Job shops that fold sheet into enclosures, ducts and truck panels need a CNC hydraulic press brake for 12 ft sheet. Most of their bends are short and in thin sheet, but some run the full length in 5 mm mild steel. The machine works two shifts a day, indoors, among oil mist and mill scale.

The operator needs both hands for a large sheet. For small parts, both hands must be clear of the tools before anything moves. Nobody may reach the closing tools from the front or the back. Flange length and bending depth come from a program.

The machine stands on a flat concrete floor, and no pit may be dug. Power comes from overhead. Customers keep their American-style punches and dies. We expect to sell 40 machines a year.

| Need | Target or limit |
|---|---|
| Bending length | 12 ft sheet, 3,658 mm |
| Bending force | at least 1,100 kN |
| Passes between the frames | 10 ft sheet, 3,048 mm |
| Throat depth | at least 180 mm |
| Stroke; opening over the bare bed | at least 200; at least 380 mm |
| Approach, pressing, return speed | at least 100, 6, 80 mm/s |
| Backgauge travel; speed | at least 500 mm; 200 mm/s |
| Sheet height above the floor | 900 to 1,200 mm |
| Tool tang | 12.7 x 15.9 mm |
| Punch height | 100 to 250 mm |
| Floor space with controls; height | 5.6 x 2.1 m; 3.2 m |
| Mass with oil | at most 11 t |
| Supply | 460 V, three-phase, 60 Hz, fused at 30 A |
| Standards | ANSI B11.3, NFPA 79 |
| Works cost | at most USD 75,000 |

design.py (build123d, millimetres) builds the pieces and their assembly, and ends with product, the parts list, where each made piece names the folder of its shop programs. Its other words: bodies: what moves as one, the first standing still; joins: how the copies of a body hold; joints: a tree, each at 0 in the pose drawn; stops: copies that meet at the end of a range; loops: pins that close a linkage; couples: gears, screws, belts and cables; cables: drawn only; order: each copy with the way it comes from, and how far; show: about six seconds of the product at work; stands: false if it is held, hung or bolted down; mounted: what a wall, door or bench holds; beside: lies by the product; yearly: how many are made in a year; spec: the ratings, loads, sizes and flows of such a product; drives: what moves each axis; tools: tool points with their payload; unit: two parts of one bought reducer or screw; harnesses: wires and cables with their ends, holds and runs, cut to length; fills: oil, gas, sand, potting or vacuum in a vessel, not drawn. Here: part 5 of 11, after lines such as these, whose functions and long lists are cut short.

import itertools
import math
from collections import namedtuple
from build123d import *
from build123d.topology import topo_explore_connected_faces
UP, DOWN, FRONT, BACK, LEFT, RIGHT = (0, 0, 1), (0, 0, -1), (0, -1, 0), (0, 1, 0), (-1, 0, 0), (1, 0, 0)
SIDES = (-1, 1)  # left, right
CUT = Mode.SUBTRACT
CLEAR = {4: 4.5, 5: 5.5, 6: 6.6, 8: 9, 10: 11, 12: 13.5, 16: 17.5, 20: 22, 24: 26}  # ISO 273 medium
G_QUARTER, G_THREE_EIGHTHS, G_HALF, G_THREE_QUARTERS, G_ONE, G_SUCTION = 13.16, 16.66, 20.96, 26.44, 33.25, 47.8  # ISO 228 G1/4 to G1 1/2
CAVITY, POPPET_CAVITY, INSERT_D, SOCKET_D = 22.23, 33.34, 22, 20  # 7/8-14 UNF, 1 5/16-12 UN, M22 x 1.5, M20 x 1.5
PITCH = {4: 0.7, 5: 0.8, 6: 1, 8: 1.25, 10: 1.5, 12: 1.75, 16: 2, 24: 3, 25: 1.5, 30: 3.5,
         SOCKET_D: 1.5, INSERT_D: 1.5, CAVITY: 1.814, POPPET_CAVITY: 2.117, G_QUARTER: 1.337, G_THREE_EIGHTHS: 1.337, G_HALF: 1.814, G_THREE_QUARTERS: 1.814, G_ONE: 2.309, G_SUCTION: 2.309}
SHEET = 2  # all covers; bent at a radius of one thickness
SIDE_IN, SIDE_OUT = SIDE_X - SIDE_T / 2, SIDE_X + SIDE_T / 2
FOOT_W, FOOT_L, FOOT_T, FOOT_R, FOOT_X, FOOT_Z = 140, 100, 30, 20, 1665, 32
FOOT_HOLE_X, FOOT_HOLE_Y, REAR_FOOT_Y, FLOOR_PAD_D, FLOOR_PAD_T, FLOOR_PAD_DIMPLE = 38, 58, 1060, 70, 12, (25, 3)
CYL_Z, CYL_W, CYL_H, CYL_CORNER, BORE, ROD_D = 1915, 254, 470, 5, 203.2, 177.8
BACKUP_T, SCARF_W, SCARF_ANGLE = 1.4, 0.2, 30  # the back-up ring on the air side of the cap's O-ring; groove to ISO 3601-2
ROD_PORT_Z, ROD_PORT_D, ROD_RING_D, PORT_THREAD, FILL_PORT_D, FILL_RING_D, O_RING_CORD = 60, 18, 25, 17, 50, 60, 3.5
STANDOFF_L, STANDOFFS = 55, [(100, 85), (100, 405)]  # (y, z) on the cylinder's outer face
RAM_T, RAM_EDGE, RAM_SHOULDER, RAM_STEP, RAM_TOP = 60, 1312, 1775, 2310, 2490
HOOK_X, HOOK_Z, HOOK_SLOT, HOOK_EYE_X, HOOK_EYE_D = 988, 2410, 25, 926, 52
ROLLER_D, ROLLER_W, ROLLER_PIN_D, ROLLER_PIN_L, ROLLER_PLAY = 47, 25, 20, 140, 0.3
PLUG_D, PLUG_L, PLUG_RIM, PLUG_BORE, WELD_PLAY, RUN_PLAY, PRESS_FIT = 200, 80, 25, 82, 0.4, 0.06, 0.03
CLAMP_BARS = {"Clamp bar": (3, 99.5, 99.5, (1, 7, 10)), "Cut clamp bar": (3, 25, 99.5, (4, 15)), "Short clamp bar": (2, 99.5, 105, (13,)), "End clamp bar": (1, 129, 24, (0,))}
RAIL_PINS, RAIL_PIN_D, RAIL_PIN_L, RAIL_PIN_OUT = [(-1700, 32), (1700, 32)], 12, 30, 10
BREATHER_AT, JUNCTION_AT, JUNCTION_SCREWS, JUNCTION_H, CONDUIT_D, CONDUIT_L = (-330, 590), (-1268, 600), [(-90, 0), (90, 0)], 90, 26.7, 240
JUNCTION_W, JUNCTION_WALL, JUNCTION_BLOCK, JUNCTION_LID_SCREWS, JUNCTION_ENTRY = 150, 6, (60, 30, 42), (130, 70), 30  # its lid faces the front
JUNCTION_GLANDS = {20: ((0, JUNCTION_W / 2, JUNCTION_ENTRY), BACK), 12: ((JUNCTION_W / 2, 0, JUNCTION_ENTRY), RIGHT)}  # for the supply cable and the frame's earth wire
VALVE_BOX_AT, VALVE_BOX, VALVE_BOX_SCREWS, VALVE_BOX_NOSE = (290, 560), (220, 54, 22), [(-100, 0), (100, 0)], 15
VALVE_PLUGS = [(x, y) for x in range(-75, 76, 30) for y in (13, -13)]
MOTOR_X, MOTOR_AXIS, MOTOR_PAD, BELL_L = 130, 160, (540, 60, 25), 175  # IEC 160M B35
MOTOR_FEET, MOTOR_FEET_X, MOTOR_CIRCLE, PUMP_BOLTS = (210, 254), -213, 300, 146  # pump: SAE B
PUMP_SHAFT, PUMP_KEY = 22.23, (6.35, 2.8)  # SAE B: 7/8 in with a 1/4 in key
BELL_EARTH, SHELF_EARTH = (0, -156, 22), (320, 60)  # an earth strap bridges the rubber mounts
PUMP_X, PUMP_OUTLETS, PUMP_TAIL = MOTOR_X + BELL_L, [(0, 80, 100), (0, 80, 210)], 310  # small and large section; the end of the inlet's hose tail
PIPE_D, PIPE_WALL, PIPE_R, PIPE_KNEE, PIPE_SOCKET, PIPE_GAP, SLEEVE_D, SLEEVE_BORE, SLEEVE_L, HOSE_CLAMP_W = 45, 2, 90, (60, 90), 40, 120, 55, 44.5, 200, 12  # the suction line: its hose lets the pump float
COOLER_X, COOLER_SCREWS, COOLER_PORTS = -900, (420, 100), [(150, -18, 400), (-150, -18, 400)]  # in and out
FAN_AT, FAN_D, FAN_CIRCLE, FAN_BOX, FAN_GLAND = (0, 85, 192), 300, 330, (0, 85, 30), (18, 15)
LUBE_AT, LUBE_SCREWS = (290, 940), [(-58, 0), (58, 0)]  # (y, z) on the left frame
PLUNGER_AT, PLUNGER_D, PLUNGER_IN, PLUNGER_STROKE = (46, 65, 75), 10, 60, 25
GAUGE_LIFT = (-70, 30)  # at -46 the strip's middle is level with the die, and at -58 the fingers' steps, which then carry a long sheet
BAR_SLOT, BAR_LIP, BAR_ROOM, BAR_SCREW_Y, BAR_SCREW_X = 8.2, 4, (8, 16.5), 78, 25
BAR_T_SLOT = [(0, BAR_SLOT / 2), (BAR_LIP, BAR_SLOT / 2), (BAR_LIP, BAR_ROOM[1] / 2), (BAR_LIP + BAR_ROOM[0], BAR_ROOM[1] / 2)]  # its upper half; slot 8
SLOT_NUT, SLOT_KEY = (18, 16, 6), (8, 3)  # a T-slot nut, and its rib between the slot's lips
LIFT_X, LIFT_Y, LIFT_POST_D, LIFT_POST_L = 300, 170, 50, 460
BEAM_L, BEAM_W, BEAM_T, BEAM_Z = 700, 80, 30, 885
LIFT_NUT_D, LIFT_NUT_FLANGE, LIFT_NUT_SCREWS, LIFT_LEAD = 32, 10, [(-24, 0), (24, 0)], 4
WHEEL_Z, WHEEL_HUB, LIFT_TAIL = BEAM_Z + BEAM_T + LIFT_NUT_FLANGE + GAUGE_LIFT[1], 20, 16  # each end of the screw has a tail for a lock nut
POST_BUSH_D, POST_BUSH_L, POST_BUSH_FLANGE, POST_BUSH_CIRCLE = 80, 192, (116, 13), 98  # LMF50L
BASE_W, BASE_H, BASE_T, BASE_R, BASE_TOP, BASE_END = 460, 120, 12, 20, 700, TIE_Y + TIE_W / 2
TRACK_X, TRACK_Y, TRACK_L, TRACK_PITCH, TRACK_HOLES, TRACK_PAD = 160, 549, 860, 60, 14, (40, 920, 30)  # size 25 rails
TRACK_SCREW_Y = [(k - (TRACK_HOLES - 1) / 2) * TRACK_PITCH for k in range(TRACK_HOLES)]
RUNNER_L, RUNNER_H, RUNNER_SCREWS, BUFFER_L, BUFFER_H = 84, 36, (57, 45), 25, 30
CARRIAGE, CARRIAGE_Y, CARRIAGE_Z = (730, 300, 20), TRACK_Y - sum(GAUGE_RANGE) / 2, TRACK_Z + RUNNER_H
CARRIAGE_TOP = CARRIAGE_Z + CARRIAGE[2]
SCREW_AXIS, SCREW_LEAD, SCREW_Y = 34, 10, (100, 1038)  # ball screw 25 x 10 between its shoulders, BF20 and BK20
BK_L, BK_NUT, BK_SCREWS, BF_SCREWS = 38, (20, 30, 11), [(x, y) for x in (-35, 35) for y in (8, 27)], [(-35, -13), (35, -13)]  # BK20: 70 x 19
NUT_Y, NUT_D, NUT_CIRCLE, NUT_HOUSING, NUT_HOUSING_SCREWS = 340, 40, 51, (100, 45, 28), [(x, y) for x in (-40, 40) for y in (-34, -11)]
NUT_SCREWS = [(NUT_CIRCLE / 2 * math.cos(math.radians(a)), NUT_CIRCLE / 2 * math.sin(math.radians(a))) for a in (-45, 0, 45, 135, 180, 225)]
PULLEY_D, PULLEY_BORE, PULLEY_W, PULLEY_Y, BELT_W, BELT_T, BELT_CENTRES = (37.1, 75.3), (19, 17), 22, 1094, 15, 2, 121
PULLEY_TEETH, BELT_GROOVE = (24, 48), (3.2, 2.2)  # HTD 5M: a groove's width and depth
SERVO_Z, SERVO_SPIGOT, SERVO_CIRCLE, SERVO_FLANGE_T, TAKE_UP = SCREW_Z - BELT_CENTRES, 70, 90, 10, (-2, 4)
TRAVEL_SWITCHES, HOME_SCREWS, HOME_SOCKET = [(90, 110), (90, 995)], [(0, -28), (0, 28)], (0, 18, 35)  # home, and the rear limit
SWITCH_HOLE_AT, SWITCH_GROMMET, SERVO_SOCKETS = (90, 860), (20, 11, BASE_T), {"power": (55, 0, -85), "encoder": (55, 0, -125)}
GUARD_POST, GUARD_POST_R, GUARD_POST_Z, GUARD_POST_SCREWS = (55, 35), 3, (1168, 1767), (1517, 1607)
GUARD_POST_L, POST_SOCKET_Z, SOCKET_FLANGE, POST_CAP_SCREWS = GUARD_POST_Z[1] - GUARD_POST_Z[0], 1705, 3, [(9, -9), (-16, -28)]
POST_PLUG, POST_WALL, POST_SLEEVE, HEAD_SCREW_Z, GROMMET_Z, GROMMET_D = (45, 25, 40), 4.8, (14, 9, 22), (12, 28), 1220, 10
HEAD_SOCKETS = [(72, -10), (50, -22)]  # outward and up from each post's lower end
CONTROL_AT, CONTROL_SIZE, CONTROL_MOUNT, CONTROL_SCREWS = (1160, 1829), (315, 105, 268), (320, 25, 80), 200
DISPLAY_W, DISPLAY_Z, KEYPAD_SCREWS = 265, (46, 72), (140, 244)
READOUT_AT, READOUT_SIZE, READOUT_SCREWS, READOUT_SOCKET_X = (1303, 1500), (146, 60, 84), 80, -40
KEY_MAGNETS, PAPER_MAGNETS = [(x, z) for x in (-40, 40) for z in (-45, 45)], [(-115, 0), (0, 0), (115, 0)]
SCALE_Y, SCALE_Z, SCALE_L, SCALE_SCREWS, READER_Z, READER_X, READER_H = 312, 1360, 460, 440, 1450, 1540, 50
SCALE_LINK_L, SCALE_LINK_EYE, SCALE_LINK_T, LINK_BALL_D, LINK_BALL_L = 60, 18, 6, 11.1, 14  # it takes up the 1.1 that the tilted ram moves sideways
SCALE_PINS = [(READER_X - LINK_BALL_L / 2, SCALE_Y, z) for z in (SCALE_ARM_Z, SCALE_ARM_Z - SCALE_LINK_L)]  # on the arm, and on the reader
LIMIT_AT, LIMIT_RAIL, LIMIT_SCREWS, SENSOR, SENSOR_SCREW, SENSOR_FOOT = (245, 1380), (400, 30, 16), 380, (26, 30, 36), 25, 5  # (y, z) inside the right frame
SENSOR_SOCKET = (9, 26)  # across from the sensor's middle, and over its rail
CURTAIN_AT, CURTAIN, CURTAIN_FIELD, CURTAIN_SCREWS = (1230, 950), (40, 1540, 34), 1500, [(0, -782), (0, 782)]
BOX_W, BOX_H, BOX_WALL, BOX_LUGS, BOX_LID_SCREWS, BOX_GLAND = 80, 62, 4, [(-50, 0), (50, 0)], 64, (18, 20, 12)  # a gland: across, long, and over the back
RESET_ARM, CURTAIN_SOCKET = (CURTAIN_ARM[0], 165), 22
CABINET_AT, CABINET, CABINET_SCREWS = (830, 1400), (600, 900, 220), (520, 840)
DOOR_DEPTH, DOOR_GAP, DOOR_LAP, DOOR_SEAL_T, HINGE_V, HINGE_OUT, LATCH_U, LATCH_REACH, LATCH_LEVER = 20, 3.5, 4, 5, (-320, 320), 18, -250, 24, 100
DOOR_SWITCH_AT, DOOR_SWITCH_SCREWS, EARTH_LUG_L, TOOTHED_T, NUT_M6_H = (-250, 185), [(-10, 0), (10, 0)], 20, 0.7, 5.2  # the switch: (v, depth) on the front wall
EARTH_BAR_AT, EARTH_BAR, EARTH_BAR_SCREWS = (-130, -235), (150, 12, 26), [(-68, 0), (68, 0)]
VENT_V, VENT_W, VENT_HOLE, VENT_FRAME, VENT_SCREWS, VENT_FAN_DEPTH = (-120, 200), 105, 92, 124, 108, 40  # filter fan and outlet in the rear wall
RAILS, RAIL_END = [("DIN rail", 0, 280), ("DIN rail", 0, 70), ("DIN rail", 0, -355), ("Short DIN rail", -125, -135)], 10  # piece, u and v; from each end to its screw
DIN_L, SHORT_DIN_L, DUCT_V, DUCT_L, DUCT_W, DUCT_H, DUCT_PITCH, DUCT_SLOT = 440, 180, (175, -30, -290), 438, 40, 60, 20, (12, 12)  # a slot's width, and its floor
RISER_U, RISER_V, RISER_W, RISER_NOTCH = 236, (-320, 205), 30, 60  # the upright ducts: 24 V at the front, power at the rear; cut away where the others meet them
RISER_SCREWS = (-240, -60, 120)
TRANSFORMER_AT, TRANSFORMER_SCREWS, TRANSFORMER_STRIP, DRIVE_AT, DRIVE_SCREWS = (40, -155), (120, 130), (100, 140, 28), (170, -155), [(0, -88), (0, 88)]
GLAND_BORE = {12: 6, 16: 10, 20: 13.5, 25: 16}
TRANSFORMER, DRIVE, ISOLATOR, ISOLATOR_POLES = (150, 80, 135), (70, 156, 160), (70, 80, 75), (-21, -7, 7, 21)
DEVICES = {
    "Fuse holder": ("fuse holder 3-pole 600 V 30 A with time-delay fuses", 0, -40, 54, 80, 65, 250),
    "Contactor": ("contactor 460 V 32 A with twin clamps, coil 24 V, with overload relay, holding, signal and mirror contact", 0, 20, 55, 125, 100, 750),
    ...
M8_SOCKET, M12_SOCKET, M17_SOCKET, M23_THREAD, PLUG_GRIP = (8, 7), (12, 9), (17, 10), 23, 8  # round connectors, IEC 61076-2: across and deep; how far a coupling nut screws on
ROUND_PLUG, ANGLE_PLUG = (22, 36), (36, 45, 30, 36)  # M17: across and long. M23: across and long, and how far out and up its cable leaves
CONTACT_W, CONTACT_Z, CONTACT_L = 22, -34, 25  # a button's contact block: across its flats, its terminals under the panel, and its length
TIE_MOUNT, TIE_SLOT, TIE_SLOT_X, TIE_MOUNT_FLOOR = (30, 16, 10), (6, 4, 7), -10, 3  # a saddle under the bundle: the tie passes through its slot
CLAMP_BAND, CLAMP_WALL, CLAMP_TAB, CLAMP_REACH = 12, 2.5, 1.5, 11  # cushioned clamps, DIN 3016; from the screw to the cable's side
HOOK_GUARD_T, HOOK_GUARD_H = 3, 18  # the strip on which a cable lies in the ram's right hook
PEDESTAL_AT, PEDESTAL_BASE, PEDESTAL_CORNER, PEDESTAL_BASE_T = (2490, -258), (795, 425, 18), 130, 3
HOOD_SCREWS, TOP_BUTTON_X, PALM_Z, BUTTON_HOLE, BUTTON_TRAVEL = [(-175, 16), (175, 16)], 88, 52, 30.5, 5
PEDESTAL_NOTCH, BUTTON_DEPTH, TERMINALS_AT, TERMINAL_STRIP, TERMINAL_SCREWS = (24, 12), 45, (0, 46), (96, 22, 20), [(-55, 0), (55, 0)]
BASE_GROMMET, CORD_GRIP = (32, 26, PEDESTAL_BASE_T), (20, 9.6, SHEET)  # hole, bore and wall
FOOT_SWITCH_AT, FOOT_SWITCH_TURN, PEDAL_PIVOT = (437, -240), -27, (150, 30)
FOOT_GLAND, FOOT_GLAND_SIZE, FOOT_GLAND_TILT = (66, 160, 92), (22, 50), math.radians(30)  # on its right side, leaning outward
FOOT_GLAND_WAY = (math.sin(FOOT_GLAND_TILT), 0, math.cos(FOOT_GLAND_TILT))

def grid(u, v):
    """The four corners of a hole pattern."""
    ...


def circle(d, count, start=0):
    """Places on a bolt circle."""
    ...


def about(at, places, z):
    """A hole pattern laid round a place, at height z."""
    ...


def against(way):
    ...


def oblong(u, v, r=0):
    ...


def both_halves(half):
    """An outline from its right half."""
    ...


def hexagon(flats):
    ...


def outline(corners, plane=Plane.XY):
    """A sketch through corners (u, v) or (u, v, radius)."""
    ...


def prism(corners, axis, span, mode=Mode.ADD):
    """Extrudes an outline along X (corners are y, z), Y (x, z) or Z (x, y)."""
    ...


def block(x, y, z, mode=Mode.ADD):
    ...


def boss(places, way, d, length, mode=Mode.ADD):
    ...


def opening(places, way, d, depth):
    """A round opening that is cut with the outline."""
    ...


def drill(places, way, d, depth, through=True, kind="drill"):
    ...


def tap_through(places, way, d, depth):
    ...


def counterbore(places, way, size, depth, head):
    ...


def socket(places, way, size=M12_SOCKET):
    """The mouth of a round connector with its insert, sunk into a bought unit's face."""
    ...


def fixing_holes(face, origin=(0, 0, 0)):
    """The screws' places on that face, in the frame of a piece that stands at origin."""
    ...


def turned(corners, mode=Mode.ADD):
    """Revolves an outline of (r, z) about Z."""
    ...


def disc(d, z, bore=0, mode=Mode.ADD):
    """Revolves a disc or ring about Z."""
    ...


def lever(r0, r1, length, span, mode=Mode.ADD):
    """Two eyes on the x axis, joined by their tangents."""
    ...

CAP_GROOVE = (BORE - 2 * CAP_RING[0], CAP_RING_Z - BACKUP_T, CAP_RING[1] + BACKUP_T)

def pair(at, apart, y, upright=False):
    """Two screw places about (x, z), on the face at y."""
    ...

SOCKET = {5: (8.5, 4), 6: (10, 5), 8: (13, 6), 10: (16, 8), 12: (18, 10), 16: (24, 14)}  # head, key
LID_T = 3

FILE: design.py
def make_coupling():
    """z = 0 is the motor's flange."""
    with BuildPart() as p:
        disc(80, (65, 164))
        disc(80, (119, 125), 70, CUT)
        disc(42 - PRESS_FIT, (65, 110), mode=CUT)
        block(12, (0, 24.3), (65, 110), CUT)
        disc(PUMP_SHAFT - PRESS_FIT, (BELL_L - 42, 164), mode=CUT)
        block(PUMP_KEY[0], (0, 14.2), (BELL_L - 42, 164), CUT)
    return p.part


def make_bell_housing():
    with BuildPart() as p:
        revolve(outline([(125.05, 0), (175, 0), (175, 22), (135, 22), (98, BELL_L), (50.85, BELL_L), (50.85, BELL_L - 22), (92, BELL_L - 22), (125.05, 15)], Plane.XZ), Axis.Z)
        drill(about((0, 0), circle(MOTOR_CIRCLE, 4, 45), 0), UP, 16, 22)
        drill(about((0, 0), circle(PUMP_BOLTS, 2), BELL_L), DOWN, 12, 22)
        drill([BELL_EARTH], DOWN, 6, 14)
    return p.part


def make_pump():
    """SAE B flange on z = 0; outlets toward +y, inlet in the end."""
    with BuildPart() as p:
        disc(101.6, (-9.7, 0))
        prism([(-112, 0, 18), (0, -78, 60), (112, 0, 18), (0, 78, 60)], "Z", (0, 15))
        disc(110, (15, 60))
        prism(oblong(130, 130, 25), "Z", (60, 250))
        boss(PUMP_OUTLETS, FRONT, 50, 20)
        for at, size in zip(PUMP_OUTLETS, (G_HALF, G_ONE)):
            drill([at], FRONT, size, PORT_THREAD)
        prism(hexagon(55), "Z", (250, 264))
        disc(PIPE_D, (264, PUMP_TAIL), PIPE_D - 6)
        drill(about((0, 0), circle(PUMP_BOLTS, 2), 0), UP, 14.3, 15)
        drill([(0, 0, -9.7)], UP, PUMP_SHAFT + 0.1, 49.7)
    return p.part


def make_oil_cooler():
    """Core and cowl; the fan draws air through the slits."""
    _, mouth, middle = FAN_AT
    with BuildPart() as p:
        block(450, 130, (0, 4))
        block(380, (-50, 15), (4, 380))
        with Locations((0, 0, middle)):
            with GridLocations(20, 1, 15, 1):
                Box(12, 100, FAN_D, mode=CUT)
        boss([(0, 15, middle)], BACK, FAN_CIRCLE + 16, mouth - 15)
        opening([FAN_AT], FRONT, FAN_D + 8, mouth - 15)
        boss(COOLER_PORTS, DOWN, 32, 20)
        drill(COOLER_PORTS, DOWN, G_HALF, PORT_THREAD)
        drill([(x, mouth, middle + z) for x, z in circle(FAN_CIRCLE, 4, 45)], FRONT, 6, 15)
        drill(about((0, 0), grid(*COOLER_SCREWS), 0), UP, CLEAR[8], 4)
    return p.part


def make_fan_motor():
    """On the spokes of its finger guard, z = 0."""
    with BuildPart() as p:
        with BuildSketch():
            for r in range(FAN_D // 2, 50, -10):
                Circle(r + 1)
                Circle(r - 1, mode=CUT)
            for s in SIDES:
                SlotCenterToCenter(FAN_CIRCLE, 14, rotation=s * 45)
        extrude(amount=4)
        disc(104, (0, 60))
        block(60, (45, FAN_BOX[1]), (FAN_BOX[2] - 20, FAN_BOX[2] + 20))  # terminal box
        boss([FAN_BOX], BACK, *FAN_GLAND)
        drill(ORIGIN, UP, 12.06, 40)
        drill(about((0, 0), circle(FAN_CIRCLE, 4, 45), 0), UP, CLEAR[6], 4)
    return p.part


def make_fan_impeller():
    with BuildPart() as p:
        disc(12, (-10, 40))
        disc(90, (-55, -10))
        with Locations((0, 0, -32)):
            with PolarLocations(FAN_D / 4 + 14, 5):
                Box(FAN_D / 2 - 36, 66, 2, rotation=(32, 0, 0))
    return p.part


def make_lubricator():
    """Its back on z = 0, y up."""
    with BuildPart() as p:
        block(136, 60, (0, 4))
        block(60, 60, (4, 35))
        prism(oblong(84, (32, 116), 10), "Y", (-90, 55))
        prism(oblong(92, (28, 120), 10), "Y", (55, 76))
        boss([(0, 76, 88)], BACK, 40, 12)
        boss([(0, 76, 52)], BACK, 12, 16)
        opening([PLUNGER_AT], LEFT, PLUNGER_D, PLUNGER_IN)
        drill(about((0, 0), LUBE_SCREWS, 0), UP, CLEAR[6], 4)
    return p.part


def make_lubricator_handle():
    """Pulled out, it fills the pump; the unit's spring drives it home and the oil out."""
    with BuildPart() as p:
        disc(PLUNGER_D - RUN_PLAY, (-PLUNGER_IN, 50))
        turned([(0, 50), (14, 50, 3), (14, 66, 6), (0, 66)])
    return p.part


# ================================================================ Bought: backgauge
def track_section(play=0):
    return both_halves([(11.5 + play, 0), (11.5 + play, 8), (7.5 + play, 11), (7.5 + play, 14), (11.5 + play, 17), (11.5 + play, 22 + play)])


def make_linear_rail():
    with BuildPart() as p:
        prism(track_section(), "Y", TRACK_L)
        drill([(0, y, 22) for y in TRACK_SCREW_Y], DOWN, 7, 22)
        drill([(0, y, 22) for y in TRACK_SCREW_Y], DOWN, 11, 9)
    return p.part


def make_runner_block():
    with BuildPart() as p:
        block(47, RUNNER_L, (5.5, RUNNER_H - 2))
        block(70, 58, (RUNNER_H - 14, RUNNER_H))
        boss([(-31, RUNNER_L / 2 - 7, RUNNER_H - 8)], RIGHT, 6, 62)  # a grease nipple on either side
        prism(track_section(0.04), "Y", RUNNER_L, CUT)
        drill(about((0, 0), grid(*RUNNER_SCREWS), RUNNER_H), DOWN, 8, 14)
    return p.part


def make_buffer():
    with BuildPart() as p:
        prism(oblong(TRACK_PAD[0], BUFFER_L, 3), "Z", (0, BUFFER_H))
        counterbore([(0, 0, BUFFER_H)], DOWN, 8, BUFFER_H, 10)
    return p.part


def make_ball_screw():
    """z = 0 is the shoulder at the fixed bearing."""
    length = SCREW_Y[1] - SCREW_Y[0]
    with BuildPart() as p:
        disc(25, (-length, 0))
        disc(20, (-length - 22, 53))
        disc(17, (53, 78))
        block(5, (5.5, 8.5), (58, 76), CUT)
    return p.part


def make_screw_key():
    with BuildPart() as p:
        block(5.02, (5.5, 10.5), (58, 76))
    return p.part


def make_ball_nut():
    with BuildPart() as p:
        disc(62, (0, 10))
        block(62, 48, (0, 10), Mode.INTERSECT)
        disc(NUT_D - 0.04, (-60, 0))
        boss([(0, 10, 5)], RIGHT, 6, 40)  # grease nipple
        disc(25.1, (-60, 10), mode=CUT)
        drill(about((0, 0), NUT_SCREWS, 0), UP, CLEAR[6], 10)
    return p.part


def bearing_core(play=0):
    """The fixed unit's spacers and inner rings, with its two rows of balls as ridges."""
    rows = [(14 + play + rise, z + s * (3 + play)) for z in (BK_L / 2 - 7, BK_L / 2 + 7) for s, rise in ((-1, 0), (-1, 4), (1, 4), (1, 0))]
    return [(10, 0), (14 + play, 0), *rows, (14 + play, BK_L), (10, BK_L)]


def make_fixed_bearing_inner():
    with BuildPart() as p:
        turned(bearing_core())
    return p.part


def make_support_unit(span, screws, fixed=False):
    with BuildPart() as p:
        prism(both_halves([(44, 0), (44, 50), (26, 50), (26, 60)]), "Y", span)
        drill([(0, span[0], SCREW_AXIS)], BACK, 20.04, span[1] - span[0])
        if fixed:
            revolve(outline(bearing_core(0.03), Plane.XY.offset(SCREW_AXIS)), Axis((0, 0, SCREW_AXIS), BACK), mode=CUT)
        drill(about((0, 0), screws, 0), UP, CLEAR[8], 50)
    return p.part


def make_pulley(k, key):
    d, bore = PULLEY_D[k], PULLEY_BORE[k]
    with BuildPart() as p:
        with BuildSketch():
            Circle(d / 2)
            Circle(bore / 2, mode=CUT)
            with PolarLocations(d / 2, PULLEY_TEETH[k]):
                SlotOverall(2 * BELT_GROOVE[1], BELT_GROOVE[0], mode=CUT)
        extrude(amount=PULLEY_W)
        disc(d + 6, (0, (PULLEY_W - BELT_W) / 2 - 1), bore)
        disc(d + 6, ((PULLEY_W + BELT_W) / 2 + 1, PULLEY_W), bore)
        block(key[0], (0, bore / 2 + key[1]), (0, PULLEY_W), CUT)
        tap_through([(d / 2, 0, PULLEY_W / 2)], LEFT, 5, d / 2)
    return p.part


def make_belt():
    small, large = (d / 2 for d in PULLEY_D)
    with BuildPart() as p:
        lever(large + BELT_T, small + BELT_T, BELT_CENTRES, BELT_W)
        lever(large, small, BELT_CENTRES, BELT_W, CUT)
    return p.part


def make_servo():
    with BuildPart() as p:
        prism(oblong(80, 80, 6), "Z", (-SERVO_FLANGE_T, 0))
        prism(both_halves([(14, -40), (40, -14), (40, 14), (14, 40)]), "Z", (-115, -SERVO_FLANGE_T))
        disc(70, (-145, -115))
        disc(SERVO_SPIGOT, (0, 3))
        block((30, 55), 24, (-140, -70))
        socket([SERVO_SOCKETS["power"]], RIGHT, M17_SOCKET)
        socket([SERVO_SOCKETS["encoder"]], RIGHT, M17_SOCKET)
        drill(about((0, 0), circle(SERVO_CIRCLE, 4, 45), 0), DOWN, CLEAR[6], SERVO_FLANGE_T)
        drill([(0, 0, 3)], DOWN, 19.1, 33)
    return p.part

def make_post_bush():
    flange, t = POST_BUSH_FLANGE
    with BuildPart() as p:
        disc(flange, (0, t))
        disc(POST_BUSH_D - 0.02, (t - POST_BUSH_L, 0))
        disc(LIFT_POST_D + 0.02, (t - POST_BUSH_L, t), mode=CUT)
        drill(about((0, 0), circle(POST_BUSH_CIRCLE, 4, 45), 0), UP, CLEAR[8], t)
    return p.part


def make_lift_screw():
    """z = 0 is the carriage's top; its collar and the handwheel end the nut's travel."""
    wheel = WHEEL_Z - CARRIAGE_TOP
    with BuildPart() as p:
        disc(12, (-CARRIAGE[2] - LIFT_TAIL, wheel + WHEEL_HUB + LIFT_TAIL))
        disc(30, (2, BEAM_Z + GAUGE_LIFT[0] - CARRIAGE_TOP))
        disc(20, (2, wheel))
        block(4, (0, 7.5), (wheel + 2, wheel + WHEEL_HUB - 4))
    return p.part


def make_lift_bush():
    with BuildPart() as p:
        disc(16.04, (-CARRIAGE[2], 0), 12.06)
        disc(26, (0, 2), 12.06)
    return p.part


def make_lift_nut():
    with BuildPart() as p:
        prism(oblong(62, 40, 12), "Z", (0, LIFT_NUT_FLANGE))
        disc(LIFT_NUT_D - 0.04, (-BEAM_T, 0))
        disc(20.1, (-BEAM_T, LIFT_NUT_FLANGE), mode=CUT)
        drill(about((0, 0), LIFT_NUT_SCREWS, 0), UP, CLEAR[6], LIFT_NUT_FLANGE)
    return p.part


def make_handwheel():
    with BuildPart() as p:
        disc(30, (0, WHEEL_HUB), 12.02)
        with Locations((0, 0, 17)):
            Torus(43, 7)
            with PolarLocations(27, 3, 30):
                Box(28, 10, 5)
        block(4, (0, 7.8), (0, WHEEL_HUB), CUT)
    return p.part


def make_home_switch():
    with BuildPart() as p:
        block(30, 72, (0, 4))
        prism(oblong(30, 36, 4), "Z", (4, CARRIAGE_Z - BASE_TOP - 4))
        drill(about((0, 0), HOME_SCREWS, 0), UP, CLEAR[6], 4)
        socket([HOME_SOCKET], BACK)
    return p.part


# ================================================================ Bought: controls
def make_laser_mount():
    """The aiming mount under a post's end, z = 0; its lug lies against the post's face toward -x."""
    face = -GUARD_POST[0] / 2
    with BuildPart() as p:
        prism([(-75, -22), (42, -22), (42, -10), (30, 0), (face, 0), (face, 36), (face - 10, 36), (face - 10, 2), (-60, 2), (-75, -12)], "Y", 30)
        boss([(-55, -24, -9)], BACK, 18, 48)
        drill([(face, 0, z) for z in HEAD_SCREW_Z], LEFT, CLEAR[6], 10)
    return p.part


def make_laser_transmitter():
    with BuildPart() as p:
        prism([(-87, -76, 3), (74, -76, 3), (98, -30, 3), (-87, -30, 3)], "Y", 70)
        block((-40, 70), 30, (-30, -22))
        x, z = HEAD_SOCKETS[0]
        boss([(-x, 0, -30)], UP, 24, z + 30)
        socket([(-x, 0, z)], UP)
    return p.part


def make_laser_receiver():
    with BuildPart() as p:
        prism([(-82, -86, 3), (57, -60, 3), (57, -22, 3), (-120, -22, 3)], "Y", 70)
        x, z = HEAD_SOCKETS[1]
        socket([(x, 0, z)], UP)
    return p.part


def make_post_socket():
    """An M17 receptacle that comes with the head's lead; z = 0 lies on the wall."""
    with BuildPart() as p:
        disc(SOCKET_D, (-6, 0))
        prism(hexagon(22), "Z", (0, SOCKET_FLANGE))
        disc(M17_SOCKET[0], (SOCKET_FLANGE, SOCKET_FLANGE + PLUG_GRIP))
    return p.part


def make_round_plug():
    """M17; its coupling nut ends on z = 0."""
    d, length = ROUND_PLUG
    with BuildPart() as p:
        turned([(0, 0), (d / 2, 0), (d / 2, length / 2), (d / 2 - 2, length / 2), (d / 2 - 3, length), (0, length)])
        drill(ORIGIN, UP, M17_SOCKET[0], PLUG_GRIP)
    return p.part


def make_control_plug():
    """M23, angled: its coupling nut ends on z = 0, and the cable leaves along +x."""
    d, length, out, up = ANGLE_PLUG
    with BuildPart() as p:
        disc(d, (0, length))
        boss([(0, 0, out)], RIGHT, 26, up)
        drill(ORIGIN, UP, M23_THREAD, PLUG_GRIP)
    return p.part


def make_grommet(hole, bore, wall, collar=2):
    """Pushed in from +z; its barb catches behind the wall."""
    r = hole / 2
    with BuildPart() as p:
        turned([(bore / 2, collar), (r + 2, collar), (r + 2, 0), (r, 0), (r, -wall), (r + 0.6, -wall), (r - 1, -wall - 3), (bore / 2, -wall - 3)])
    return p.part


CONTROL_ORIGIN = (CONTROL_AT[0], -RAM_T / 2 - CONTROL_MOUNT[1], CONTROL_AT[1])
CONTROL_SOCKET, READOUT_SOCKET = (CONTROL_SIZE[0] / 2, -CONTROL_SIZE[1] / 2, 0), (READOUT_SOCKET_X, -READOUT_SIZE[1] / 2, READOUT_SIZE[2] / 2)


def make_control_case():
    w, d, h = CONTROL_SIZE
    with BuildPart() as p:
        prism(oblong(w, h, 14), "Y", (-d, 0))
        fillet(p.edges().group_by(Axis.Y)[-1], 10)
        prism(oblong(w - 10, h - 10, 9), "Y", (-d, 4 - d), CUT)
        boss([CONTROL_SOCKET], RIGHT, M23_THREAD, PLUG_GRIP)
        drill(fixing_holes("control case", CONTROL_ORIGIN), DOWN, 6, 10)
        drill(pair((0, 0), CONTROL_SCREWS, 0), FRONT, 8, 18)
    return p.part


def make_control_keypad():
    w, _, h = CONTROL_SIZE
    with BuildPart() as p:
        prism(oblong(w - 10, h - 10, 9), "Y", (-3, 4))
        block(DISPLAY_W, (-3, -1), DISPLAY_Z, CUT)
        heads = [(x, -4.5, z) for x, z in grid(*KEYPAD_SCREWS)]  # the unit's own screws
        boss(heads, BACK, 7, 1.5)
        opening(heads, BACK, 3, 1.5)
        with BuildSketch(Plane.XZ.offset(3)):
            with Locations((0, -34)):
                with GridLocations(26, 26, 10, 5):
                    Rectangle(18, 18)
        extrude(amount=3)
    return p.part


def make_window(w, z):
    with BuildPart() as p:
        block(w, (0, 2), z)
    return p.part


def make_guard_panel():
    w, d, h = READOUT_SIZE
    with BuildPart() as p:
        prism(oblong(w, h, 6), "Y", (-d, 0))
        block(96, (-d, 2 - d), (8, 32), CUT)
        boss([(x, -d, -20) for x in (-45, -15, 15, 45)], FRONT, 14, 2)
        boss([READOUT_SOCKET], UP, M17_SOCKET[0], PLUG_GRIP)
        drill(pair((0, 0), READOUT_SCREWS, 0), FRONT, 6, 13)
    return p.part


def make_key_holder():
    with BuildPart() as p:
        prism(oblong(135, (-32, 0), 6), "Z", 140)
        prism(oblong(129, (-29, -5), 3), "Z", (-67, 70), CUT)
        drill([(x, 0, z) for x, z in KEY_MAGNETS], FRONT, 25, 3)
        prism(both_halves([(18, 42, 6), (40, 70)]), "Y", (-32, -28), CUT)
    return p.part


def make_paper_bar():
    with BuildPart() as p:
        prism(oblong(305, 45, 8), "Y", (-10, 0))
        boss([(0, -10, 0)], FRONT, 30, 10)
        drill([(x, 0, z) for x, z in PAPER_MAGNETS], FRONT, 25, 3)
    return p.part


def make_linear_scale():
    """Its back on x = 0."""
    with BuildPart() as p:
        block((-28, 0), 36, SCALE_L - 40)
        block((-10, 0), 36, SCALE_L)
        block((-28, -12), 8.1, SCALE_L - 60, CUT)
        block((-22, -12), 20.1, SCALE_L - 60, CUT)
        drill([(0, 0, s * SCALE_SCREWS / 2) for s in SIDES], LEFT, CLEAR[6], 10)
    return p.part


READER_PIN, READER_LEAD = [(READER_X - SIDE_IN, 0, SCALE_PINS[1][2] - READER_Z)], (-42, 32, -10)


def make_scale_reader():
    """Its carriage is guided inside the scale."""
    with BuildPart() as p:
        block((READER_X - SIDE_IN, -29), 40, READER_H)
        block((-29, -13), 8, 40)
        block((-21.95, -12.05), 20, 40)
        drill(READER_PIN, RIGHT, 5, 15)
        boss([READER_LEAD], FRONT, 10, 12)  # the sleeve of its lead
    return p.part


def make_scale_link():
    """It hangs along +x from its upper ball."""
    with BuildPart() as p:
        lever(SCALE_LINK_EYE / 2, SCALE_LINK_EYE / 2, SCALE_LINK_L, SCALE_LINK_T)
        with Locations((0, 0), (SCALE_LINK_L, 0)):
            Sphere(LINK_BALL_D / 2, mode=CUT)
    return p.part


def make_link_ball():
    """With a shoulder on each side, which its screw clamps."""
    with BuildPart() as p:
        Sphere(LINK_BALL_D / 2)
        disc(SOCKET[5][0], LINK_BALL_L)
        disc(5 + RUN_PLAY, LINK_BALL_L, mode=CUT)
    return p.part


def make_limit_rail():
    """Slot 8; its back on z = 0."""
    length, w, h = LIMIT_RAIL
    with BuildPart() as p:
        prism(both_halves([(w / 2, 0, 1), (w / 2, h, 2), *[(y, h - depth) for depth, y in BAR_T_SLOT]]), "X", length)
        counterbore([(s * LIMIT_SCREWS / 2, 0, h) for s in SIDES], DOWN, 6, h, BAR_LIP + BAR_ROOM[0])
    return p.part


def make_ram_sensor():
    """It senses along z; a key under it runs in the rail's slot. Its M8 socket looks over the foot, beside the screw."""
    length, w, h = SENSOR
    with BuildPart() as p:
        prism(oblong(length, w, 3), "Z", (0, h))
        block((0, SENSOR_SCREW + 10), w - 6, (0, SENSOR_FOOT))
        block((-length / 2, SENSOR_SCREW - SLOT_NUT[0] / 2), SLOT_KEY[0], (-SLOT_KEY[1], 0))
        drill([(SENSOR_SCREW, 0, 0)], UP, CLEAR[6], SENSOR_FOOT)
        socket([(length / 2, *SENSOR_SOCKET)], RIGHT, M8_SOCKET)
    return p.part


def make_button_body():
    """A 30 mm operator: its bezel stands on the panel, z = 0."""
    with BuildPart() as p:
        disc(38, (0, 12))
        disc(30, (-BUTTON_DEPTH, 0))
        with Locations((0, 0, CONTACT_L / 2 - BUTTON_DEPTH)):
            with PolarLocations(CONTACT_W, 4):  # the contact block's flats, where the wires enter
                Box(CONTACT_W, 30, CONTACT_L, mode=CUT)
        drill([(0, 0, 12)], DOWN, 20.1, 22)
    return p.part


def make_button_head(d):
    low = 12 + BUTTON_TRAVEL
    with BuildPart() as p:
        disc(20, (-3, low))
        revolve(outline([(0, low), (d / 2, low), (d / 2, low + 16, 9), (0, low + 18)], Plane.XZ), Axis.Z)
    return p.part


BOX_POSTS = about((0, 0), grid(BOX_LID_SCREWS, BOX_LID_SCREWS), BOX_H)


def make_button_box():
    """For one 30 mm operator: its back on z = 0, its gland toward -y."""
    room, between, (gland, reach, height) = BOX_W - 2 * BOX_WALL, BOX_LID_SCREWS - 12, BOX_GLAND
    with BuildPart() as p:
        prism(oblong(BOX_W, BOX_W, 6), "Z", (0, BOX_H))
        prism(oblong(BOX_W + 40, 24, 6), "Z", (0, BOX_WALL))
        for u, v in ((room, between), (between, room)):
            block(u, v, (BOX_WALL, BOX_H), CUT)
        boss([(0, -BOX_W / 2, height)], FRONT, gland, reach)
        drill([(0, 0, height)], FRONT, GLAND_BORE[12], BOX_W)
        drill(about((0, 0), BOX_LUGS, 0), UP, CLEAR[6], BOX_WALL)
        drill(BOX_POSTS, DOWN, 5, 16)
    return p.part


def make_button_box_lid():
    with BuildPart() as p:
        prism(oblong(BOX_W, BOX_W, 6), "Z", (BOX_H, BOX_H + SHEET))
        drill([(0, 0, BOX_H)], UP, BUTTON_HOLE, SHEET)
        drill(BOX_POSTS, UP, CLEAR[5], SHEET)
    return p.part


def make_key_selector_head():
    """The lock's barrel with the key in it."""
    with BuildPart() as p:
        disc(20, (-10, 13))
        prism(both_halves([(4, 13), (4, 18), (11, 22, 3), (11, 40, 6)]), "X", 2.5)
    return p.part


def make_edge_guard():
    """It lines the floor of the ram's right hook, and stands over both edges by its thickness."""
    r, t = HOOK_EYE_D / 2, HOOK_GUARD_T
    with BuildPart() as p:
        for inset, mode in ((0, Mode.ADD), (t, CUT)):
            left, right, floor = HOOK_EYE_X - r + inset, HOOK_X - inset, HOOK_Z + inset
            prism([(left, RAM_TOP), (left, floor, r - inset), (right, floor, 10 - inset), (right, RAM_TOP)], "Y", RAM_T + 2 * t, mode)
        block((HOOK_EYE_X - r, HOOK_X), RAM_T + 2 * t, (HOOK_Z + HOOK_GUARD_H, RAM_TOP), CUT)
    return p.part


def make_notch_grommet():
    """It slides up into the notch of the pedestal's base; the cable runs along y."""
    w, h = PEDESTAL_NOTCH
    with BuildPart() as p:
        block(w, PEDESTAL_BASE_T, h)
        for s in SIDES:
            block(w + 6, (s * PEDESTAL_BASE_T / 2, s * 2 * PEDESTAL_BASE_T), h)
        opening([(0, -2 * PEDESTAL_BASE_T, 0)], BACK, CORD_GRIP[1], 4 * PEDESTAL_BASE_T)
    return p.part


def make_terminal_strip():
    """Wired from above: the cable's cores in the rear row, the buttons' wires in the front one."""
    length, w, h = TERMINAL_STRIP
    with BuildPart() as p:
        block(length, w, (0, h))
        block(length + 26, w, (0, 4))
        opening([at for side in SIDES for at in strip_ways(side).values()], DOWN, 3, 6)
        drill(about((0, 0), TERMINAL_SCREWS, 0), UP, CLEAR[4], 4)
    return p.part


def make_foot_switch():
    """The origin lies on the floor under the middle of its mouth."""
    with BuildPart() as p:
        prism(both_halves([(66, 0, 4), (74, 75, 30), (68, 145, 32)]), "Y", (0, 178))
        boss([FOOT_GLAND], FOOT_GLAND_WAY, *FOOT_GLAND_SIZE)
        prism(both_halves([(62, 6), (70, 75, 26), (64, 141, 28)]), "Y", (0, 173), CUT)
        prism([(0, 85), (35, 145), (0, 145)], "X", 150, CUT)
        block(142, (0, 8), (72, 84))
        for s in SIDES:
            block((s * 45.2, s * 55), (PEDAL_PIVOT[0] - 12, PEDAL_PIVOT[0] + 12), (6, PEDAL_PIVOT[1] + 12))
        drill([(-55, *PEDAL_PIVOT)], RIGHT, 8.1, 110)
    return p.part


def make_pedal():
    with BuildPart() as p:
        prism(oblong(90, (-122, 8), 6), "Z", (-3, 6))
        boss([(-54, 0, 0)], RIGHT, 8, 108)
    return p.part


def clamp_axis(d):
    """The cable's middle, beside the screw and over the face."""
    return CLAMP_REACH + d / 2, CLAMP_TAB / 2 + CLAMP_WALL + d / 2


def make_cable_clamp(d):
    """A cushioned band round the cable, which runs along x; its screw stands on the origin."""
    r = d / 2 + CLAMP_WALL
    at = [(-CLAMP_BAND / 2, *clamp_axis(d))]
    with BuildPart() as p:
        block(CLAMP_BAND, (-CLAMP_BAND / 2, CLAMP_REACH + d / 2), (0, CLAMP_TAB))
        boss(at, RIGHT, 2 * r, CLAMP_BAND)
        opening(at, RIGHT, d, CLAMP_BAND)
        drill(ORIGIN, UP, CLEAR[6], CLAMP_TAB)
    return p.part


def make_tie_mount():
    """The bundle lies along x, over the screw."""
    length, w, h = TIE_MOUNT
    with BuildPart() as p:
        prism(oblong(length, w, 2), "Z", (0, h))
        block((TIE_SLOT_X - TIE_SLOT[0] / 2, TIE_SLOT_X + TIE_SLOT[0] / 2), w, TIE_SLOT[1:], CUT)
        counterbore([(0, 0, h)], DOWN, 6, h, h - TIE_MOUNT_FLOOR)
    return p.part


JUNCTION_POSTS = [(x, -JUNCTION_W / 2, JUNCTION_H / 2 + z) for x, z in grid(*JUNCTION_LID_SCREWS)]


def make_junction_box():
    """Open to the front; the feeder comes down onto its terminal block."""
    half, wall, (across, high) = JUNCTION_W / 2, JUNCTION_WALL, JUNCTION_LID_SCREWS
    with BuildPart() as p:
        prism(oblong(JUNCTION_W, (0, JUNCTION_H), 6), "Y", JUNCTION_W)
        block(204, 40, (0, 4))
        for w, h in ((JUNCTION_W - 2 * wall, high - 12), (across - 12, JUNCTION_H - 2 * wall)):
            block(w, (-half, half - wall), ((JUNCTION_H - h) / 2, (JUNCTION_H + h) / 2), CUT)
        block(*JUNCTION_BLOCK[:2], (wall, JUNCTION_BLOCK[2]))
        boss([(0, 0, JUNCTION_H)], DOWN, 36, 16)
        drill([(0, 0, JUNCTION_H)], DOWN, CONDUIT_D, 16)
        for size, (at, way) in JUNCTION_GLANDS.items():
            drill([at], against(way), size, wall)
        drill(about((0, 0), JUNCTION_SCREWS, 0), UP, CLEAR[8], 4)
        drill(JUNCTION_POSTS, BACK, 5, 16)
    return p.part


def make_junction_box_lid():
    with BuildPart() as p:
        prism(oblong(JUNCTION_W, (0, JUNCTION_H), 6), "Y", (-JUNCTION_W / 2 - LID_T, -JUNCTION_W / 2))
        drill(JUNCTION_POSTS, FRONT, CLEAR[5], LID_T)
    return p.part


def make_valve_box():
    """The trunk cable leaves toward +x."""
    length, w, h = VALVE_BOX
    with BuildPart() as p:
        prism(oblong(length, w, 6), "Z", (0, h))
        socket(about((0, 0), VALVE_PLUGS, h), UP)
        boss([(length / 2, 0, h / 2)], RIGHT, 20, VALVE_BOX_NOSE)
        counterbore(about((0, 0), VALVE_BOX_SCREWS, h), DOWN, 6, h, h - 10)
    return p.part


def make_gland(size, bore=None):
    with BuildPart() as p:
        disc(size, (-10, 0))
        prism(hexagon(size + 5), "Z", (0, 6))
        revolve(outline([(0, 6), (size / 2 + 1.5, 6), (size / 2 + 1.5, size + 5, 4), (0, size + 5)], Plane.XZ), Axis.Z)
        disc(bore or GLAND_BORE[size], (-10, size + 5), mode=CUT)
    return p.part


def make_earth_lug():
    """The wire leaves along +y."""
    with BuildPart() as p:
        disc(12, (0, 1), 6.4)
        block(5, (5, 11), (0, 1))
        boss([(0, 10, 3.5)], BACK, 7, EARTH_LUG_L - 10)
    return p.part


def make_earth_bar():
    """On two feet; each wire has a hole and a screw of its own."""
    length, w, h = EARTH_BAR
    with BuildPart() as p:
        block(length, w, (0, h))
        block(length - 28, w, (0, h - w), CUT)
        drill(about((0, 0), EARTH_BAR_SCREWS, 0), UP, CLEAR[5], h)
        wire_entries("Earth bar")
    return p.part


def make_vent(fan):
    """A louvre over a filter mat; z = 0 lies on the wall, y up."""
    depth = VENT_FAN_DEPTH if fan else 6
    with BuildPart() as p:
        prism(oblong(VENT_FRAME, VENT_FRAME, 6), "Z", (0, 4))
        prism(oblong(VENT_HOLE + 4, VENT_HOLE + 4, 4), "Z", (4, 12))
        block(VENT_HOLE - 1, VENT_HOLE - 1, (-depth, 0))
        disc(VENT_HOLE - 6, (-depth, 8), mode=CUT)
        with Locations((0, 0, 10)):
            with GridLocations(1, 10, 1, 8):
                Box(VENT_HOLE - 8, 5, 4, mode=CUT)
        if fan:
            disc(34, (-depth, -12))
            with Locations((0, 0, 14 - depth)):
                with PolarLocations(29, 7):
                    Box(29, 18, 1.5, rotation=(40, 0, 0))
        drill(about((0, 0), grid(VENT_SCREWS, VENT_SCREWS), 0), UP, CLEAR[4], 4)
    return p.part


DOOR_SOCKET = (0, -22, 22)


def make_door_switch():
    """Its back on z = 0; its nose senses the shut door, toward +y."""
    with BuildPart() as p:
        prism(oblong(32, 44, 3), "Z", (0, 38))
        boss([(0, 22, 29)], BACK, 12, CABINET[2] + DOOR_GAP - DOOR_SWITCH_AT[1] - 24)
        drill(about((0, 0), DOOR_SWITCH_SCREWS, 0), UP, 5, 10)
        socket([DOOR_SOCKET], FRONT)
    return p.part


def make_light_curtain():
    """Its back on z = 0; its socket is at -y."""
    w, length, depth = CURTAIN
    with BuildPart() as p:
        prism(oblong(w, (0, depth), 3), "Y", length)
        block(24, length + 44, (0, 4))
        block(20, CURTAIN_FIELD, (depth - 2, depth), CUT)
        drill(about((0, 0), CURTAIN_SCREWS, 0), UP, CLEAR[6], 4)
        socket([(0, -length / 2, CURTAIN_SOCKET)], FRONT)
    return p.part


def make_din_rail(length):
    """EN 60715, 35 x 7.5."""
    with BuildPart() as p:
        prism(both_halves([(13.5, 0), (13.5, 6.5), (17.5, 6.5), (17.5, 7.5), (12.5, 7.5), (12.5, 1)]), "X", length)
        drill([(s * (length / 2 - RAIL_END), 0, 0) for s in SIDES], UP, CLEAR[5], 1)
    return p.part


def duct_lip(w):
    return [(w / 2 - x, DUCT_H - z) for x, z in ((0, 6), (0.6, 6), (0.6, 3), (0, 3), (0, 0))]


def make_duct_cover(w, axis, span):
    with BuildPart() as p:
        prism(both_halves([*duct_lip(w)[::-1], (w / 2 + 1.2, DUCT_H - 6), (w / 2 + 1.2, DUCT_H + 1.5)]), axis, span)
    return p.part


def duct_section(w):
    return both_halves([(w / 2, 0), *duct_lip(w), (w / 2 - 2, DUCT_H), (w / 2 - 2, 2)])


def make_wire_duct():
    with BuildPart() as p:
        prism(duct_section(DUCT_W), "X", DUCT_L)
        with Locations((0, 0, DUCT_SLOT[1] + DUCT_H / 2)):
            with GridLocations(DUCT_PITCH, 1, DIN_L // DUCT_PITCH - 1, 1):
                Box(DUCT_SLOT[0], DUCT_W, DUCT_H, mode=CUT)
        drill([(s * (DIN_L / 2 - RAIL_END), 0, 0) for s in SIDES], UP, CLEAR[5], 2)
    return p.part


def make_riser_duct():
    """Its fingers are broken out where the level ducts meet it."""
    with BuildPart() as p:
        prism(duct_section(RISER_W), "Y", RISER_V)
        with Locations(*[(0, v, DUCT_SLOT[1] + DUCT_H / 2) for v in range(RISER_V[0] + DUCT_PITCH // 2, RISER_V[1], DUCT_PITCH)]):
            Box(RISER_W, DUCT_SLOT[0], DUCT_H, mode=CUT)
        with Locations(*[(0, v, 2 + DUCT_H / 2) for v in DUCT_V]):
            Box(RISER_W, RISER_NOTCH, DUCT_H, mode=CUT)
        drill([(0, v, 0) for v in RISER_SCREWS], UP, CLEAR[5], 2)
    return p.part


def wire_entries(name):
    """The hole of each terminal in the upper and lower side of a unit on the panel."""
    u, v, _ = ON_PANEL[name]
    for side, way in ((ABOVE, FRONT), (BELOW, BACK)):
        for d in (3, 5):
            places = [(x - u, y - v, z) for group in GROUPS if (group.unit, group.side, group.hole) == (name, side, d) for x, y, z in entries(group).values()]
            if places:
                opening(places, way, d, 6)


def make_device(name):
    """Its foot clips over the lips of a DIN rail."""
    w, h, d = DEVICES[name][3:6]
    with BuildPart() as p:
        prism(both_halves([(h / 2, 4), (h / 2, 0.7 * d), (h / 4, 0.7 * d), (h / 4, d)]), "X", w)
        prism(both_halves([(17, 4), (17, 6.5), (17.5, 6.5), (17.5, 7.5)]), "X", w, CUT)
        wire_entries(name)
    return p.part


def make_transformer():
    with BuildPart() as p:
        block(150, 150, (0, 2))
        block(*TRANSFORMER[:2], (2, TRANSFORMER[2]))
        prism(oblong(96, 112, 15), "Z", (30, 110))
        block(TRANSFORMER_STRIP[0], (-TRANSFORMER_STRIP[1] / 2, 0), (2, TRANSFORMER_STRIP[2]))
        drill(about((0, 0), grid(*TRANSFORMER_SCREWS), 0), UP, CLEAR[5], 2)
        wire_entries("Transformer")
    return p.part


def make_servo_drive():
    with BuildPart() as p:
        block(70, 192, (0, 2))
        block(*DRIVE[:2], (2, DRIVE[2]))
        drill(about((0, 0), DRIVE_SCREWS, 0), UP, CLEAR[5], 2)
        wire_entries("Servo drive")
    return p.part


def make_isolator():
    """Its neck passes the wall from inside, z = 0."""
    with BuildPart() as p:
        prism(oblong(*ISOLATOR[:2], 5), "Z", (-ISOLATOR[2], 0))
        disc(22, (0, 12))
        drill([(0, 0, 12)], DOWN, 8.1, 22)
        for s in SIDES:
            opening([(x, s * ISOLATOR[1] / 2, -ISOLATOR[2] / 2) for x in ISOLATOR_POLES], (0, -s, 0), 5, 6)
    return p.part


def make_isolator_handle():
    with BuildPart() as p:
        disc(8, (-10, 12))
        disc(56, (12, 18))
        prism(oblong(14, 66, 5), "Z", (18, 40))
    return p.part


def make_hinge_leaf(door):
    """A weld-on lift-off hinge about z: the lower half carries the pin."""
    with BuildPart() as p:
        if door:
            disc(16, (0, 40))
            block((3, 16), (DOOR_LAP - HINGE_OUT, -4), (0, 40))
            disc(8.1, (0, 32), mode=CUT)
        else:
            disc(16, (-40, 0))
            block((-24, -3), (-HINGE_OUT, -4), (-40, 0))
            disc(8, (0, 30))
    return p.part


def make_latch_housing():
    with BuildPart() as p:
        disc(28, (0, 4), 12.1)
        disc(22, (-18, 0), 12.1)
    return p.part


def make_latch_knob():
    """An L-handle that hangs down when the door is shut; its key locks it there."""
    with BuildPart() as p:
        disc(12, (-LATCH_REACH, 4))
        disc(26, (4, 36))
        prism(oblong(18, (-LATCH_LEVER, 0), 6), "Z", (26, 36))
        block(2.5, 9, (24, 36), CUT)
        block(8, 8, (-LATCH_REACH - 3.5, -LATCH_REACH))
        drill([(0, 0, -LATCH_REACH - 4)], UP, 5, 12)
    return p.part


def make_latch_cam():
    rim = -2 * SHEET - DOOR_GAP
    with BuildPart() as p:
        prism(oblong((-44, 8), 16, 2), "Z", (-LATCH_REACH - 4, -LATCH_REACH))
        block((-42, -29), 16, (-LATCH_REACH, rim - 2.5))  # its nose reaches up to the rim, with ramps that draw the door in
        loft([outline(oblong((-42, -29), 16), Plane.XY.offset(rim - 2.5)), outline(oblong((-33, -29), 2), Plane.XY.offset(rim))])
        block(8, 8, (-LATCH_REACH - 4, -LATCH_REACH), CUT)
    return p.part


# ================================================================ Parts list
WHITE, BLACK, GREY = "#e8e7df paint", "black paint", "#8d9296 paint"
S235, S355, C45, CRMO, DC01 = "mild steel S235", "structural steel S355", "steel C45", "alloy steel 42CrMo4", "steel DC01"
PIECES = {}


def made(material, finish, *names):
    for name in names:
        PIECES[name] = {"folder": name.lower().replace(" ", "_"), "material": material, "finish": finish}


def bought(name, what, finish=None, grams=None, threads=None, material=None, **more):
    given = {"bought": what, "finish": finish, "grams": grams, "threads": threads, "material": material, **more}
    PIECES[name] = {key: value for key, value in given.items() if value}


def thread(places, way, d, depth, pitch=None, male=False):
    return [{"male": male, "d": d, "pitch": pitch or PITCH[d], "from": list(at), "to": list(Vector(at) + Vector(way) * depth)} for at in places]


ORIGIN = [(0, 0, 0)]
made(S355, WHITE, "Bed", "Side frame left", "Side frame right", "Mount plate left", "Mount plate right", "Ram", "Ram brace", "Ram lug", "Gib bracket left",
     "Gib bracket right", "Gib keeper", "Guide block", "Torque tube", "Tube plug", "Torque arm", "Link", "Trunnion ring", "Tilt ring")
made(S235, WHITE, "Crown plate", "Cross tie", "Tank", "Tank baffle", "Suction stub", "Suction pipe", "Drain boss", "Level pad", "Prefill pipe", "Drop pipe", "Deck", "Cleanout cover", "Motor shelf", "Motor pad",
     "Foot", "Tube post", "Cover spacer", "Curtain arm", "Ram end block", "Pedestal base", "Pedestal column", "Pedestal flange", "Pedestal handle")
made(S235, "#cfc9b8 paint", "Rod tube left", "Rod tube right", "Cap tube left", "Cap tube right", "Feed tube", "Return tube", "Delivery tube", "Approach tube", "Spill tube")
made(S235, BLACK, "Gauge base", "Gauge flange", "Gauge leg", "Rail pad", "Carriage", "Nut housing", "Lift beam", "Guard arm", "Guard rail", "Control mount", "Scale arm")
made(S355, "#45302a paint", "Bed table")
made(C45, "#4d4238 paint", "Die rail")
made(S235, "zinc steel", "Floor pad", "Pin cap", "Post slider")
made(DC01, "steel", "Gib shim", "Guide shim", "Shoe shim", "Bearing shim")
made("felt", "grey felt", "Gib wiper", "Guide wiper")

made(DC01, WHITE, "Cylinder cover left", "Cylinder cover right", "Gib cover left", "Gib cover right", "Window plate", "Cabinet", "Cabinet rim", "Cabinet door",
     "Pedestal tray", "Pedestal hood")
made(DC01, BLACK, "Belt guard", "Belt guard plate")
made(C45, WHITE, "Cylinder body left", "Cylinder body right", "Rod cap", "Trunnion", "Tilt eccentric", "Manifold", "Holding block left", "Holding block right", "Tonnage block")
made(C45, "steel", "Way", "Link pin", "Gauge strip")
made(CRMO, "steel", "Gauge finger")
made(C45, "blackened steel", *CLAMP_BARS, "Guide shoe")
made(CRMO, "blackened steel", "Punch", "Die", "Spherical seat")
made(CRMO, "chrome", "Piston")
made("hardened shaft steel", "steel", "Lift post")
made("PTFE slideway liner", "#2f6f6a plastic", "Gib liner", "Guide liner")
made("aluminium 6063-T6", "aluminium", "Gauge bar", "Guard post left", "Guard post right")
made("aluminium 6061-T6", "aluminium", "Bar bracket", "Post cap", "Post foot")
made("aluminium 5052-H32", "aluminium", "Serial plate", "Rating plate")
made("aluminium 5052-H32", "#dcd8c4 paint", "Warning plate")
made("galvanised steel DX51D", "zinc steel", "Mounting panel")
made("rubber NBR", "black rubber", "Cleanout gasket")
made("foam", "black rubber", "Door seal")
made(S235, WHITE, "Reset arm")
PIECES["Foot"]["threads"] = thread([(-FOOT_HOLE_X, -FOOT_HOLE_Y, -FOOT_T / 2)], UP, 24, FOOT_T, 3)  # for the levelling screw

for size in (6, 12, 16, 20):
    bought(f"Washer M{size}", f"ISO7089 M{size}")
for size in (6, 20, 24):
    bought(f"Nut M{size}", f"ISO4032 M{size}")
bought("Lock nut M5", "ISO7040 M5")
bought("Lock nut M12", "ISO7040 M12")
bought("Lock nut M20", "ISO7040 M20")
bought("Hood screw", "TAPPING 4.2x9.5")
bought("Toothed washer", "toothed lock washer DIN 6798 A 6.4", "zinc steel", 0.4, material="spring steel")
bought("Cover standoff", "hex standoff M6 x 55, male and female", "zinc steel", 36, thread(ORIGIN, DOWN, 6, 10, male=True) + thread([(0, 0, STANDOFF_L)], DOWN, 6, 12))
bought("Rail dowel", f"ISO2338 {RAIL_PIN_D}x{RAIL_PIN_L}")
bought("Roller pin", f"ISO2338 {ROLLER_PIN_D}x{ROLLER_PIN_L}")
bought("Spring pin", "slotted spring pin ISO 8752, 8 x 24", "blackened steel", 6)
bought("Cap O-ring", f"ORING {CAP_GROOVE[0]:g}x{O_RING_CORD}")
bought("Cap back-up ring", f"back-up ring {CAP_GROOVE[0]:g} x {BORE} x {BACKUP_T}, PTFE, scarf-cut", "white plastic", 3, material="PTFE", flexible=True)
bought("Port O-ring", f"ORING {FILL_RING_D}x{O_RING_CORD}")
bought("Spherical washer", "spherical washer DIN 6319 C 25", "blackened steel", 55)
bought("Washer seat", "conical seat DIN 6319 D 28", "blackened steel", 45)
bought("Piston seal", "piston seal 8 in, polyurethane with nitrile energiser", "black rubber", 60, material="rubber PU")
